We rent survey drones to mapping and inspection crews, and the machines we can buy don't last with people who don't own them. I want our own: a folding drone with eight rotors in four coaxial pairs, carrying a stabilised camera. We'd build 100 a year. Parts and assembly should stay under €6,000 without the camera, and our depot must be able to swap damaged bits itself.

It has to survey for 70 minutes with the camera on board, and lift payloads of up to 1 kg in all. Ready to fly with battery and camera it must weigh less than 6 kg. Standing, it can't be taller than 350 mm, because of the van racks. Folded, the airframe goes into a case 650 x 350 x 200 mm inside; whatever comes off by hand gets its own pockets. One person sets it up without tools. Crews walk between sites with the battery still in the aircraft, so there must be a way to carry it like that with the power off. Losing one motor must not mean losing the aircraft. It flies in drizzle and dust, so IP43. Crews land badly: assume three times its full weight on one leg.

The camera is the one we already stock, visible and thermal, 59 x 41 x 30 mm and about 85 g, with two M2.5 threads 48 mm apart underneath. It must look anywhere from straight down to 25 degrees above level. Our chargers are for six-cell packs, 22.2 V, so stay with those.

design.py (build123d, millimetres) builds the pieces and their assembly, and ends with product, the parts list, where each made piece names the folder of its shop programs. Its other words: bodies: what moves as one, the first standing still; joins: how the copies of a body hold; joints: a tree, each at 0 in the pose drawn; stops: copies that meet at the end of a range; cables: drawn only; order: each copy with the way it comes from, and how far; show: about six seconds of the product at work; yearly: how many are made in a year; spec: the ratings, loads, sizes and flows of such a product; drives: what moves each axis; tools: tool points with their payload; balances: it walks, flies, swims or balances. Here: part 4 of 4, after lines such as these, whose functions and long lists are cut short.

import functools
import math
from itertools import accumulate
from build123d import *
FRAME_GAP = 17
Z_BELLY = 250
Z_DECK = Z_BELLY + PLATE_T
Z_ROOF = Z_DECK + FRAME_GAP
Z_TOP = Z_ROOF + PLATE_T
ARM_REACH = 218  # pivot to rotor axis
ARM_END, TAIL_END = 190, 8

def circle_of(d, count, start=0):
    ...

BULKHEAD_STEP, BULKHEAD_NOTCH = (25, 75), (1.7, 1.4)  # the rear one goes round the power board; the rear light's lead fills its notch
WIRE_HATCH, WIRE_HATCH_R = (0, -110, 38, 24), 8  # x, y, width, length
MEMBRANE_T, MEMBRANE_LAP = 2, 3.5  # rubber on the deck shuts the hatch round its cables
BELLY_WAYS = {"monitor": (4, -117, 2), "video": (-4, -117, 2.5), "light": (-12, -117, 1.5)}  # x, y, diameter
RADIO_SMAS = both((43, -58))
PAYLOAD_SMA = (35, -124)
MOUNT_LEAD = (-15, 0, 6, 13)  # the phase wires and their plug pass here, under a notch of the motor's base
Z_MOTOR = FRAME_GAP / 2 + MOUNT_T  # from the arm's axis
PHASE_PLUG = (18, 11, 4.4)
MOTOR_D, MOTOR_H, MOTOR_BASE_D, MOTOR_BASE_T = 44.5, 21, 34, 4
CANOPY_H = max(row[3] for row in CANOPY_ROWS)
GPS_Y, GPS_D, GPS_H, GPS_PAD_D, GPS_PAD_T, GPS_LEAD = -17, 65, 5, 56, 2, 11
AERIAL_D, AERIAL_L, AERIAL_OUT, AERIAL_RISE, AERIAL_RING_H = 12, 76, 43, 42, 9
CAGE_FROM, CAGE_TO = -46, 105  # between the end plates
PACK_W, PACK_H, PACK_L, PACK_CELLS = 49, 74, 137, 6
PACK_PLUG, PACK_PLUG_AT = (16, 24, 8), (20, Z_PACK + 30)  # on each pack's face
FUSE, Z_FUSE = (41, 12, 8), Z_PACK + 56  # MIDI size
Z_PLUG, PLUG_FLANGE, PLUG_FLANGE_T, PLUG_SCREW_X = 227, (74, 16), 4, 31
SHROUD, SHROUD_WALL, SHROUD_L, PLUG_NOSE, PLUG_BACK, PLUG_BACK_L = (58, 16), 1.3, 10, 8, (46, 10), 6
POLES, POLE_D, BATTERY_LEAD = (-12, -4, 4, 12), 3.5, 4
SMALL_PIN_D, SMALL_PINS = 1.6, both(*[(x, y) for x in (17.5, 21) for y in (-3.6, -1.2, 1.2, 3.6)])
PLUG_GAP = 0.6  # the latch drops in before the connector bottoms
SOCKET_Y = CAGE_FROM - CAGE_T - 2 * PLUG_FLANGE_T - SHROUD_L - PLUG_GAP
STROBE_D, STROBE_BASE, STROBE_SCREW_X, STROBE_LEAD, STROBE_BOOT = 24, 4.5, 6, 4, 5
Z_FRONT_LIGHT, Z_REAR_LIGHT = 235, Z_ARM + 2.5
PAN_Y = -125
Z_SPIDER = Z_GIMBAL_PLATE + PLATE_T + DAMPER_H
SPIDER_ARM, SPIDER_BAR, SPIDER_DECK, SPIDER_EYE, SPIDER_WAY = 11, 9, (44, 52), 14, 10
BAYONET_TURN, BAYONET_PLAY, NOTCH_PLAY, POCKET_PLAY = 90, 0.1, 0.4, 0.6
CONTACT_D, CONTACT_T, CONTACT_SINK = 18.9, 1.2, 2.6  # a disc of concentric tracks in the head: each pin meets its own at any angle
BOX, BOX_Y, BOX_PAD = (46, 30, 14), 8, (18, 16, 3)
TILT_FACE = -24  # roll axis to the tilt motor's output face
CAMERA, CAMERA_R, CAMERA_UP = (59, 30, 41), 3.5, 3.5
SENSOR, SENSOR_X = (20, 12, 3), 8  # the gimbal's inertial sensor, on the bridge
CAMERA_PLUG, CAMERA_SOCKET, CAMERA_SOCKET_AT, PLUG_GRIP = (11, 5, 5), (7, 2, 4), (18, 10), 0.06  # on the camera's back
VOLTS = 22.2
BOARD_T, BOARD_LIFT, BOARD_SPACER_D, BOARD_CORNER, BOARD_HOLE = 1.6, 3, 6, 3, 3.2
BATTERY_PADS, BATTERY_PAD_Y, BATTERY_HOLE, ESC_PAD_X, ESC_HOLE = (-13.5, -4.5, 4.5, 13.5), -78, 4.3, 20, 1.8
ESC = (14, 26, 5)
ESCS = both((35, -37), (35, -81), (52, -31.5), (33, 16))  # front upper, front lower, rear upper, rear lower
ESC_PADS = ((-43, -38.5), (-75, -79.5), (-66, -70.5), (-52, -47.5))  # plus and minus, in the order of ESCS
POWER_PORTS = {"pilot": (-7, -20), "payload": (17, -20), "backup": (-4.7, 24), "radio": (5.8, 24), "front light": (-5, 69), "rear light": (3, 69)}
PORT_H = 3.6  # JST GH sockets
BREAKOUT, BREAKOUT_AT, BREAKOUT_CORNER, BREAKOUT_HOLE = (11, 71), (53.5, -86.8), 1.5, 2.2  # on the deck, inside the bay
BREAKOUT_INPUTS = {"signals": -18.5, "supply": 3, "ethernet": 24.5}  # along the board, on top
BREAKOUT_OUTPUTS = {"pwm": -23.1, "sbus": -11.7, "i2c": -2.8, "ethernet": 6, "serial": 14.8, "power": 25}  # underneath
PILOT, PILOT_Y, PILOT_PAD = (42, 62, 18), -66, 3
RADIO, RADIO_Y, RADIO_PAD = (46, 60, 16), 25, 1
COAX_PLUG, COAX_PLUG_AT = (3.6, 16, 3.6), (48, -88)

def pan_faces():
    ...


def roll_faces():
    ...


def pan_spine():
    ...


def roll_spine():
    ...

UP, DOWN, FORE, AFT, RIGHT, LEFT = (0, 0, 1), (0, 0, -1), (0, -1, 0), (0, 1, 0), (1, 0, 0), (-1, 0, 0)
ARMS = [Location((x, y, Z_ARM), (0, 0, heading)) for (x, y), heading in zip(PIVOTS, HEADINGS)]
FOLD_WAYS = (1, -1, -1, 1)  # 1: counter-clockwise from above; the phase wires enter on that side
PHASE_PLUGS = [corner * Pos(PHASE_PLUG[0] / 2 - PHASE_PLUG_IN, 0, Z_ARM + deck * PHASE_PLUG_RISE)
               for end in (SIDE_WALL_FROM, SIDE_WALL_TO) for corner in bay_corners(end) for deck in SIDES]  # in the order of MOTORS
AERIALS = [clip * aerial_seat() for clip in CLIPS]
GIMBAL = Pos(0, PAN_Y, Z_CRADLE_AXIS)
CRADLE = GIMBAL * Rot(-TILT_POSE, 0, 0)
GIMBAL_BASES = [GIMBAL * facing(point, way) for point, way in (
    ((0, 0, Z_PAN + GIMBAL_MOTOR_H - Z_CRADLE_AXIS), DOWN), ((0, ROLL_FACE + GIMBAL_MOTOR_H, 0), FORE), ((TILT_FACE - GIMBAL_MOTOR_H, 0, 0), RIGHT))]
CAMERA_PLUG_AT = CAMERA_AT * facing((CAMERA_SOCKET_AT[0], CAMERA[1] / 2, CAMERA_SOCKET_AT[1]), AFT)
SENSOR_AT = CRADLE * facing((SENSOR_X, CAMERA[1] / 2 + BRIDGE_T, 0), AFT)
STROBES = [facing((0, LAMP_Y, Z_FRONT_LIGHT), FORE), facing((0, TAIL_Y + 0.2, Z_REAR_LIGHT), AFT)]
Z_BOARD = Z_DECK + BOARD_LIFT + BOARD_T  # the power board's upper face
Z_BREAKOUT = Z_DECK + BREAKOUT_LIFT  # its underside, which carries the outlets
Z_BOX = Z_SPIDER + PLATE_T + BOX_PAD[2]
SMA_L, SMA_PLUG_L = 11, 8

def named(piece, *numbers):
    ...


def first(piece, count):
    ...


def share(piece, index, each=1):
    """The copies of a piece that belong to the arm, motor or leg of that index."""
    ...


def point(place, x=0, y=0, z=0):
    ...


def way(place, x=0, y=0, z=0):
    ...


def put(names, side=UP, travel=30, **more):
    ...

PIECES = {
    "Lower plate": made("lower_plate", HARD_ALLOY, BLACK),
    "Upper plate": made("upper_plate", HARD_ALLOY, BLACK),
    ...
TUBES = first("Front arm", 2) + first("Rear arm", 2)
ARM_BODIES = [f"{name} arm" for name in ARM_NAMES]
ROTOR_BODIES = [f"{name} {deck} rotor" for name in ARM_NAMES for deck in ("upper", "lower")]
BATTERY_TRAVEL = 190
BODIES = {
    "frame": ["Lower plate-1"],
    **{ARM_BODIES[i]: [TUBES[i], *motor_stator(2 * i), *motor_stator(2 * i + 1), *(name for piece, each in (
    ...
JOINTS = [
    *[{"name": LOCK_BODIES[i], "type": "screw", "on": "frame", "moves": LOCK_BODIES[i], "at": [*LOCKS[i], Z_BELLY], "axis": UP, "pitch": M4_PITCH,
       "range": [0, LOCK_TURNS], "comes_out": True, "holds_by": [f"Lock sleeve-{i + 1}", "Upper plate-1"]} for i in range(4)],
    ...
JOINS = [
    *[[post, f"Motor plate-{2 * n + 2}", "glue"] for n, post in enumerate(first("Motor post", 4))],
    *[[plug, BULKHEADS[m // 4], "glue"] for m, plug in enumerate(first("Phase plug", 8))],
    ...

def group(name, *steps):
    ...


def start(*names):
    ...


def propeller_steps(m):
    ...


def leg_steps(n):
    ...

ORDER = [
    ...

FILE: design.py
    group("gimbal", start("Gimbal motor base-1", "Gimbal motor bell-1"), put("Gimbal head-1"), put(first("Head screw", 4)), put("Contact disc-1"),
          put("Pan arm-1", DOWN), put(share("Link screw", 0, 4), DOWN),
          put(["Gimbal motor base-2", "Gimbal motor bell-2"], FORE), put(share("Link screw", 1, 4), AFT),
          put("Roll arm-1", FORE), put(share("Link screw", 2, 4), FORE),
          put(["Gimbal motor base-3", "Gimbal motor bell-3"], RIGHT), put(share("Link screw", 3, 4), LEFT),
          put("Cradle-1", RIGHT), put(first("Cradle screw", 4), RIGHT, 75), put("Gimbal sensor-1", RIGHT, 50),
          put(["Camera-1", "Visible lens-1", "Thermal lens-1"], way(CRADLE, y=-1), 40), put(first("Camera screw", 2), way(CRADLE, z=-1)),
          put("Camera plug-1", way(CRADLE, y=1))),
    put("@gimbal", DOWN, 30, turn={"at": point(GIMBAL), "axis": UP, "angle": BAYONET_TURN}),
    put(["Catch body-1", "Catch pin-1"], RIGHT),  # fitted to the ring on the bench, and held out while the head goes up
    *leg_steps(0), *leg_steps(1), put(first("SMA plug", 2), DOWN),
    *[step for m in range(8) for step in propeller_steps(m)],
    group("cage front", start("Cage front-1"), put("Power plug-1", FORE), put(first("Connector screw", 2), AFT), put("Pack buffer-1", AFT)),
    group("battery", start("Cage rear-1"), put("Latch block-1", AFT), put(first("Latch screw", 2), FORE), put("Cage floor-1", FORE),
          *[{"put": [pack], "path": [[0, 0, 2], [0, -160, 0]]} for pack in first("Battery pack", 2)],
          put(first("Pack fuse", 2) + first("Pack plug", 2), FORE),
          put(first("Pack pad", 2)), put("Cage lid-1"), put(first("Runner", 2)), put(named("Runner screw", 3, 4), AFT),
          *[put(named(piece, n, n + 2), side) for n, side in ((1, RIGHT), (2, LEFT)) for piece in ("Side pad", "Cage rod")],
          put(named("Cage rod", 5, 6), DOWN), put(share("Rod screw", 1, 6), AFT),
          put("@cage front", FORE), put(first("Runner screw", 2) + first("Rod screw", 6), FORE)),
    put("@battery", AFT, BATTERY_TRAVEL + 20),
    put(["Latch body-1", "Latch pin-1"], DOWN),  # fitted to the cage on the bench, and held down while the battery slides in
]

# Supply rails
#   22.2 V, 23 A in hover, 112 A at full speed and 140 A for seconds: each pack > its 80 A fuse > its keyed plug > a harness with 60 mm of slack >
#     power plug > socket > two 12 AWG leads > power board. Sliding the battery back cuts it.
#     Each rotor motor (300 KV, 0.032 N m/A, sensorless) has a 35 A speed controller on two 16 AWG leads. It is set to govern at 4800 rpm (14 A) and
#     to limit at 17.5 A (0.55 N m). The three 18 AWG phases run in one sleeve from the motor through the arm to a keyed plug in a bulkhead.
#     Four 1 milliohm shunts side by side, each read at its own pads by one averaging amplifier, and a divider on the power board give the flight
#     controller the current and the voltage.
#     Each pack's monitor reports its cells, temperature and fuse to the flight controller over the connector's small pins, and does not cut off
#     in flight; the balance leads end there too, for the charger.
#   Four 3 A step-down converters on the power board, each behind a fuse of its own and with a polymer output capacitor:
#     5 V pilot: flight controller (0.5 A), which feeds the satellite antenna, and the breakout board's sockets through a 0.5 A resettable fuse.
#     5 V spare: the flight controller's second input, and each strobe (0.2 A) through a 0.35 A resettable fuse.
#     12 V radio: the radio alone (0.6 A).
#     12 V payload: 2 A resettable fuse on the breakout board > gimbal controller (2 A at most).
#   No lead fits a socket of another voltage within its reach: the payload's 12 V has five-way JST GH plugs, the radio's a three-way one inside the bay,
#     and Ethernet has Molex Pico-Clasp plugs.
#   The gimbal controller takes attitude and pointing from the breakout board's serial socket and the shutter from its PWM socket, and sends video
#     to the radio. One loom (12 V, bus and video) runs from it over the bayonet's six concentric tracks and through the hollow shafts to the driver and
#     encoder in the pan, roll and tilt motors (0.6 A each), to the inertial sensor on the cradle, which closes the loop, and on to the camera's plug.
#   The flight controller has a signal lead to each speed controller, and stops the motors on the radio's disarm command.
#   The satellite antenna's two leads have plugs and 100 mm of slack, so that the canopy can be lifted and set aside.


def cable(d, finish, *stations):
    """Each station is a point on the frame, or (body, point), or (body, point, direction)."""
    return {"d": d, "finish": finish, "through": [list(s) if isinstance(s[0], str) else ["frame", s] for s in stations]}


def phase_cables(m):
    """From a speed controller to the plug; from the plug in a slack loop round the pivot, into the arm's first slot and along it to the motor."""
    i, deck = m // 2, (-1) ** m
    rear, hand, high, plug = i > 1, FOLD_WAYS[i], 2.1 * deck, PHASE_PLUGS[m]
    x, y = ESCS[4 * rear + 2 * (m % 2) + i % 2]
    ahead, side = AFT if rear else FORE, math.copysign(1, x)
    lead = [("frame", (x, y + ahead[1] * ESC[1] / 2, Z_DECK + 3), ahead)]
    if deck > 0:
        lead += [("frame", (side * out, along, plug.position.Z - 1), ahead) for out, along in (((52, 8), (44, 40)) if rear else ((39, -68), (40, -106)))]
    ends = [("frame", point(plug, side * PHASE_PLUG[0] / 2), way(plug, x=1)) for side in (-1, 1)]
    inside = [((14, 23 * hand, high), (1, -0.3 * hand, 0)), ((38, 8 * hand, high), (1, -0.8 * hand, 0)), ((62, 0, high), (1, 0, 0)),
              ((ARM_END, 0, high), (1, 0, 0)), ((ARM_REACH + MOUNT_LEAD[0], 0, deck * (FRAME_GAP / 2 + 1)), (0.4, 0, deck)),
              ((ARM_REACH + MOUNT_LEAD[0] + 0.5, 0, deck * (Z_MOTOR + MOTOR_BASE_T + 1)), (0, 0, deck))]
    stations = [(ARM_BODIES[i], point(ARMS[i], *p), way(ARMS[i], *w)) for p, w in inside]
    return [cable(3.6, "black rubber", *lead, ends[0]), cable(3.6, "black rubber", ends[1], *stations)]


def pack_leads(side):
    """A pack's own tails, through its fuse to its plug; then the harness, which loops from under that plug up to the power plug."""
    face, (x, z) = CAGE_TO - PACK_L, PACK_PLUG_AT
    near, far, top, foot = face - PACK_PLUG[2] / 2, CAGE_FROM + 2.5, z + PACK_PLUG[1] / 2, z - PACK_PLUG[1] / 2

    def run(d, colour, *stations):
        return cable(d, colour, *[("battery", (side * p[0], *p[1:]), (side * w[0], *w[1:])) for p, w in stations])

    def harness(d, colour, start, y, high, pole, loop=24, bend=20):
        return run(d, colour, ((start, near, foot), DOWN), ((start + loop / 2, y, foot - 12), RIGHT), ((start + loop, y, foot), UP),
                   ((start + loop, y, high - bend), UP), ((start + 10, far, high - 4), (-1, 0, 0.5)), ((pole, far, Z_PLUG - PLUG_BACK[1] / 2), (-1, 0, 0.6)))

    return [run(4, "red rubber", ((42, face, Z_FUSE + 13), (0, -1, -1)), ((42, face - 5, Z_FUSE + FUSE[1] / 2), (0, -0.4, -1))),
            run(4, "red rubber", ((x - 6, near, Z_FUSE - FUSE[1] / 2), DOWN), ((x - 4, near, top), DOWN)),
            run(4, "black rubber", ((x + 3, face, top + 6), (0, -1, -1)), ((x + 3, near, top), (0, -0.4, -1))),
            harness(4, "red rubber", x - 4, far, 213, POLES[2]), harness(4, "black rubber", x + 3, far + 4.2, 220, POLES[3]),
            harness(2.5, "white plastic", x, near + 1.5, 229, SMALL_PINS[0][0], loop=29, bend=14)]


def esc_input(n):
    """A speed controller's side of the aircraft, the way to its supply end, and the middle of that end."""
    (x, y), toward = ESCS[n], 1 if n < 4 else -1
    return math.copysign(1, x), toward, x, y + toward * ESC[1] / 2


def supply_leads(n):
    """Plus and minus from the power board's pads to a speed controller."""
    side, toward, x, y = esc_input(n)
    leads = []
    for pad, apart, colour in zip(ESC_PADS[n // 2], (-2, 2), ("red rubber", "black rubber")):
        start, end = Vector(side * ESC_PAD_X, pad, Z_BOARD), Vector(x + side * apart, y - toward * 2, Z_DECK + ESC[2])
        run = Vector(end.X - start.X, end.Y - start.Y).normalized()
        leads.append(cable(2, colour, *[("frame", [round(v, 2) for v in at], [round(v, 2) for v in run + (0, 0, rise)]) for at, rise in ((start, 0.8), (end, -0.6))]))
    return leads


def signal_lead(n):
    side, toward, x, y = esc_input(n)
    hatch_y = (-52, -70, -56, -48)[n // 2]
    return cable(1.4, "white plastic", ("frame", (x, y, Z_DECK + 3), (0, toward, 1.5)), ("frame", (side * 28, hatch_y, Z_ROOF + 1), UP),
                 ("frame", (side * PILOT[0] / 2, hatch_y, Z_TOP + PILOT_PAD + 7), (-side, 0, 0)))


def port(name):
    return ("frame", (*POWER_PORTS[name], Z_BOARD + PORT_H), UP)


def inlet(name):
    """Where a cable comes down into a socket on top of the breakout board."""
    return ("frame", (BREAKOUT_AT[0], BREAKOUT_AT[1] + BREAKOUT_INPUTS[name], Z_BREAKOUT + BOARD_T + PORT_H), DOWN)


def outlet(name):
    return ("frame", (BREAKOUT_AT[0], BREAKOUT_AT[1] + BREAKOUT_OUTPUTS[name], Z_BREAKOUT - PORT_H), DOWN)


def belly_way(name, sense):
    """Straight through the membrane, going up (1) or down (-1)."""
    return [("frame", (*BELLY_WAYS[name][:2], z), (0, 0, sense)) for z in (Z_BELLY, Z_DECK + MEMBRANE_T)[::sense]]


LOOM_D, LOOM_START = 1.6, 1  # loose PTFE wires and micro-coax, free to twist over the whole length of each shaft


def link_loom(body, spine, faces, *lead):
    """From the stations given, through one gimbal motor's hollow shaft, along the arm's channel and into the next motor."""
    ends = [(body, point(GIMBAL * face.location, z=-2), way(GIMBAL * face.location, z=sense)) for face, sense in zip(faces, (1, -1))]
    a, b, c, d = (Vector(corner) for corner in spine)
    runs = [(a + (b - a).normalized() * 5, b - a), (b - (b - a).normalized() * 5, b - a), ((b + c) / 2, c - b), (c + (d - c).normalized() * 5, d - c),
            (d - (d - c).normalized() * 5, d - c)]
    return cable(LOOM_D, "black plastic", *lead, ends[0], *[(body, point(GIMBAL, *p), list(w.normalized())) for p, w in runs], ends[1])


def slack_turns():
    """From the contact disc, a loose turn and a half inside the head, which takes up the pan's twist, and down into the shaft."""
    top, radius = Z_SPIDER - CONTACT_SINK - CONTACT_T, 5.5
    turns = [("frame", (x, PAN_Y + y, top - 3 - 1.4 * k), (-y, x, -1)) for k, (x, y) in enumerate((circle_of(2 * radius, 4) * 2)[:7])]
    return [("frame", (0, PAN_Y - radius, top), (1, 0, -1)), *turns, ("frame", point(GIMBAL_BASES[0], z=LOOM_START), DOWN)]


Z_HIGH = Z_ROOF - 3  # thin leads run under the upper plate
CABLES = [
    *pack_leads(1), *pack_leads(-1),
    *[cable(BATTERY_LEAD, colour, ("frame", (x, SOCKET_Y - PLUG_BACK_L, Z_PLUG), FORE), ("frame", (x, -95, Z_PLUG), FORE),
            ("frame", (x, WIRE_HATCH[1], Z_PLUG + 15), UP), ("frame", (x, WIRE_HATCH[1], Z_DECK + MEMBRANE_T / 2), UP),
            ("frame", (x, -98, Z_DECK + 13), AFT), ("frame", (land, BATTERY_PAD_Y, Z_BOARD + 0.5), (0, 1, -0.8)))
      for x, land, colour in zip(POLES, BATTERY_PADS, ("black rubber", "red rubber", "red rubber", "black rubber"))],
    *[lead for n in range(8) for lead in supply_leads(n)],
    *[signal_lead(n) for n in range(8)],
    *[lead for m in range(8) for lead in phase_cables(m)],
    cable(2, "white plastic", ("frame", (SMALL_PINS[0][0], SOCKET_Y - PLUG_BACK_L, Z_PLUG), FORE), ("frame", (14, -104, Z_PLUG - 4), (-0.4, -1, 0)),
          *belly_way("monitor", 1), ("frame", (4, -117, Z_TOP), UP), ("frame", (6, PILOT_Y - PILOT[1] / 2, Z_TOP + 10), AFT)),
    cable(2, "black plastic", port("pilot"), ("frame", (*POWER_PORTS["pilot"], Z_TOP), UP), ("frame", (-7, PILOT_Y + PILOT[1] / 2, Z_TOP + 10), FORE)),
    cable(2, "black plastic", port("backup"), ("frame", (-3, 17, Z_HIGH + 1), FORE), ("frame", (0, -14, Z_HIGH + 1), FORE), ("frame", (0, -21, Z_TOP + 3), UP),
          ("frame", (0, PILOT_Y + PILOT[1] / 2, Z_TOP + 10), FORE)),
    cable(2, "black plastic", port("radio"), ("frame", (5, 17, Z_HIGH + 1), FORE), ("frame", (7, -14, Z_HIGH + 1), FORE), ("frame", (8, -21, Z_TOP + 3), UP),
          ("frame", (8, RADIO_Y - RADIO[1] / 2, Z_TOP + 10), AFT)),
    cable(2, "black plastic", ("frame", (-14, PILOT_Y + PILOT[1] / 2, Z_TOP + 13), AFT), ("frame", (-14, RADIO_Y - RADIO[1] / 2, Z_TOP + 13), AFT)),
    cable(3, "black plastic", ("frame", (-2, GPS_Y, Z_TOP + CANOPY_H + GPS_PAD_T), DOWN), ("frame", (-11, -12, Z_TOP + 24), (-1, 1, -0.2)),
          ("frame", (-27, 14, Z_TOP + 21), (-0.3, 1, 0)), ("frame", (-39, 26, Z_TOP + 19), LEFT), ("frame", (-51, 14, Z_TOP + 18), FORE),
          ("frame", (-49, -28, Z_TOP + 18), FORE), ("frame", (1.5 - PILOT[0] / 2, PILOT_Y + 22, Z_TOP + PILOT_PAD + 7), RIGHT)),
    *[cable(2, "#c89a82 plastic", ("frame", (math.copysign(18, x), RADIO_Y - RADIO[1] / 2, Z_TOP + 12), FORE), ("frame", (x, y + 13, Z_TOP + 13), FORE),
            ("frame", (x, y, Z_TOP), DOWN), ("frame", (x, y, Z_DECK + 6), DOWN)) for x, y in RADIO_SMAS],
    *[cable(2, "#c89a82 plastic", ("frame", (x, y, Z_DECK - SMA_L - SMA_PLUG_L), DOWN), ("frame", (math.copysign(80, x), y, 208), (x / 43, 0.2, -0.6)),
            ("frame", (math.copysign(92, x), -22, 165), (0, 0.6, -1)), ("frame", point(aerial, z=AERIAL_RISE), DOWN))
      for (x, y), aerial in zip(RADIO_SMAS, AERIALS)],
    cable(2, "#c89a82 plastic", ("frame", (*PAYLOAD_SMA, Z_DECK + 6), UP), ("frame", (*PAYLOAD_SMA, Z_TOP + 2), UP), ("frame", (40, -114, Z_TOP + 9), (0.6, 1, 0)),
          ("frame", (COAX_PLUG_AT[0], COAX_PLUG_AT[1] - COAX_PLUG[1] / 2, Z_TOP + COAX_PLUG[2] / 2), AFT)),
    cable(2, "#c89a82 plastic", ("frame", (COAX_PLUG_AT[0], COAX_PLUG_AT[1] + COAX_PLUG[1] / 2, Z_TOP + COAX_PLUG[2] / 2), AFT),
          ("frame", (51, -50, Z_TOP + 14), AFT), ("frame", (51, 14, Z_TOP + 18), AFT), ("frame", (39, 26, Z_TOP + 19), LEFT),
          ("frame", (27, 14, Z_TOP + 21), (-0.3, -1, 0)), ("frame", (11, -12, Z_TOP + 24), (-1, -1, 0.2)),
          ("frame", (2, GPS_Y, Z_TOP + CANOPY_H + GPS_PAD_T), UP)),
    cable(2.5, "black plastic", ("frame", (RADIO[0] / 2, 5, Z_TOP + 10), RIGHT), ("frame", (33, -7, Z_TOP + 9), FORE), ("frame", (31, -46, Z_TOP + 6), FORE),
          ("frame", (32, -63, Z_ROOF), (0.6, -0.5, -1)), ("frame", (44, -66, Z_HIGH + 1), RIGHT), inlet("ethernet")),
    cable(1.5, "black plastic", port("rear light"),
          *[("frame", (POWER_PORTS["rear light"][0], BULKHEAD_STEP[1] + past, Z_ROOF - BULKHEAD_NOTCH[0] / 2), AFT) for past in (0, 4)],
          ("frame", (0, 110, Z_REAR_LIGHT), AFT), ("frame", point(STROBES[1], z=-STROBE_BOOT), AFT)),
    cable(1.5, "black plastic", port("front light"), ("frame", (-7, 62, Z_HIGH + 1), FORE), ("frame", (-18, -10, Z_HIGH + 1), FORE),
          ("frame", (-17, -106, Z_HIGH), FORE), *belly_way("light", -1),
          ("frame", (0, -165, Z_FRONT_LIGHT), FORE), ("frame", point(STROBES[0], z=-STROBE_BOOT), FORE)),
    cable(2, "black plastic", port("payload"), ("frame", (17, -28, Z_HIGH + 1), FORE), ("frame", (18, -70, Z_HIGH + 1), FORE),
          ("frame", (32, -83.5, Z_HIGH + 1), RIGHT), ("frame", (46, -83.5, Z_HIGH + 0.5), RIGHT), inlet("supply")),
    cable(2.5, "black plastic", ("frame", (0, PILOT_Y - PILOT[1] / 2, Z_TOP + 10), FORE), ("frame", (3, -108, Z_TOP + 5), (0.5, -0.6, -1)),
          ("frame", (18, -106, Z_HIGH + 0.5), (1, 0.2, 0)), ("frame", (45, -105, Z_HIGH + 0.5), RIGHT), inlet("signals")),
    cable(2, "black plastic", outlet("power"), ("frame", (53, -72, 228), (-0.3, -0.8, -1)), ("frame", (38, -86, 211), (-1, -0.3, -0.4)),
          ("frame", (8, PAN_Y + BOX_Y + BOX[1] / 2, Z_BOX + 7), FORE)),
    cable(2, "black plastic", outlet("serial"), ("frame", (42, -88, 217), (-1, -0.4, -0.8)), ("frame", (16, PAN_Y + BOX_Y + BOX[1] / 2, Z_BOX + 7), FORE)),
    cable(1.5, "black plastic", outlet("pwm"), ("frame", (48, -115, 216), (-1, 0, -0.8)), ("frame", (BOX[0] / 2, PAN_Y + BOX_Y + 4, Z_BOX + 8), LEFT)),
    cable(2.5, "black plastic", ("frame", (-RADIO[0] / 2, 5, Z_TOP + 10), LEFT), ("frame", (-37, -9, Z_TOP + 6), FORE), ("frame", (-28, -88, Z_TOP + 6), FORE),
          ("frame", (-4, -117, Z_TOP), DOWN), *belly_way("video", -1), ("frame", (-34, -120, 222), DOWN), ("frame", (-BOX[0] / 2, -120, Z_BOX + 7), RIGHT)),
    cable(LOOM_D, "black plastic", ("frame", (BOX[0] / 2, PAN_Y + 3, Z_BOX + 8), RIGHT), ("frame", (BOX[0] / 2 + 7, PAN_Y + 2, Z_BOX + 3), DOWN),
          ("frame", (BOX[0] / 2, PAN_Y, Z_BOX - 2), LEFT), ("frame", (SPIDER_WAY / 2, PAN_Y, Z_BOX - 2), LEFT)),

    cable(1, "black plastic", ("frame", (7.8, PAN_Y, Z_SPIDER - CONTACT_SINK - CONTACT_T), DOWN), ("frame", (7.4, PAN_Y, Z_SPIDER - 13), DOWN),
          ("frame", point(GIMBAL_BASES[0], x=1.6, z=LOOM_START), (-0.6, 0, -1))),
    link_loom("pan", pan_spine(), pan_faces(), *slack_turns()),
    link_loom("roll", roll_spine(), roll_faces(), ("pan", point(GIMBAL_BASES[1], z=LOOM_START), FORE)),
    cable(LOOM_D, "black plastic", ("roll", point(GIMBAL_BASES[2], z=LOOM_START), RIGHT),
          *[("tilt", point(CRADLE, *p), way(CRADLE, *w)) for p, w in (
              ((TILT_FACE - 2.5, 0, 0), RIGHT), ((TILT_FACE + 2.8, 5, 0), AFT), ((TILT_FACE + 2.8, CAMERA[1] / 2, 0), AFT),
              ((TILT_FACE + 9, CAMERA[1] / 2 + 6, 0), RIGHT))], ("tilt", point(SENSOR_AT, -SENSOR[0] / 2, 0, SENSOR[2] / 2), RIGHT)),
    cable(LOOM_D, "black plastic", ("tilt", point(SENSOR_AT, SENSOR[0] / 2, 0, SENSOR[2] / 2), RIGHT),
          ("tilt", point(CAMERA_PLUG_AT, CAMERA_PLUG[0] / 2 + 6, 7, 3.5), way(CRADLE, z=1)), ("tilt", point(CAMERA_PLUG_AT, CAMERA_PLUG[0] / 2, 0, 2.5), LEFT)),
]

ROTOR_SPEED = 4800 * 6  # degrees a second: 0.44 N m at an upper rotor, and 134 N of thrust from all eight
SPIN = {rotor: 1440 for rotor in ROTOR_BODIES}

product = {
    "name": "RangePro X8 coaxial octocopter survey drone",
    "yearly": 100,
    "pieces": PIECES,
    "bodies": BODIES,
    "joins": JOINS,
    "joints": JOINTS,
    "stops": [
        *[{"joint": ARM_BODIES[i], "at": 0, "between": [TUBES[i], f"Arm stop-{i + 1}"]} for i in range(4)],
        {"joint": "battery", "at": -PLUG_GAP, "between": ["Power plug-1", "Power socket-1"]}],
    "drives": [
        *[{"joint": ROTOR_BODIES[m], "by": share("Motor base", m) + share("Motor bell", m), "rated": 0.35, "peak": 0.55, "speed": ROTOR_SPEED}
          for m in range(8)],
        *[{"joint": axis, "by": share("Gimbal motor base", n) + share("Gimbal motor bell", n), "rated": 0.015, "peak": 0.024, "speed": 180}
          for n, axis in enumerate(("pan", "roll", "tilt"))]],
    "tools": [{"on": "Spider-1", "at": [0, PAN_Y, Z_SPIDER], "payload_kg": 1}],  # the gimbal and camera count toward it
    "balances": True,
    "cables": CABLES,
    "order": ORDER,
    "show": [
        {"move": {**SPIN, "tilt": -50}, "seconds": 1.5, "steady": True},
        {"move": {**{rotor: 2 * turn for rotor, turn in SPIN.items()}, "pan": 80, "roll": 15}, "seconds": 1.5, "steady": True},
        {"move": {**{rotor: 3 * turn for rotor, turn in SPIN.items()}, "pan": -80, "roll": -15, "tilt": -110}, "seconds": 1.5, "steady": True},
        {"move": {**{rotor: 4 * turn for rotor, turn in SPIN.items()}, "pan": 0, "roll": 0, "tilt": 0}, "seconds": 1.5, "steady": True}],
    # Power and endurance are for survey cruise at 10 m/s with the camera: 430 W (induced 160, blades 115, drag 50, drives 80% efficient, avionics 20),
    # so 70 minutes take 94% of the 533 Wh. Hovering takes 545 W: 47 minutes with 20% in reserve.
    # Plates, side walls, bulkheads, membrane and canopy close the electrics in; the belly's outlets face down, and the packs are sealed in their wrap
    "spec": {"grams": 4650, "size": [None, None, 310], "volts": VOLTS, "watts": 450, "run_hours": 1.17, "ip": 43},
}
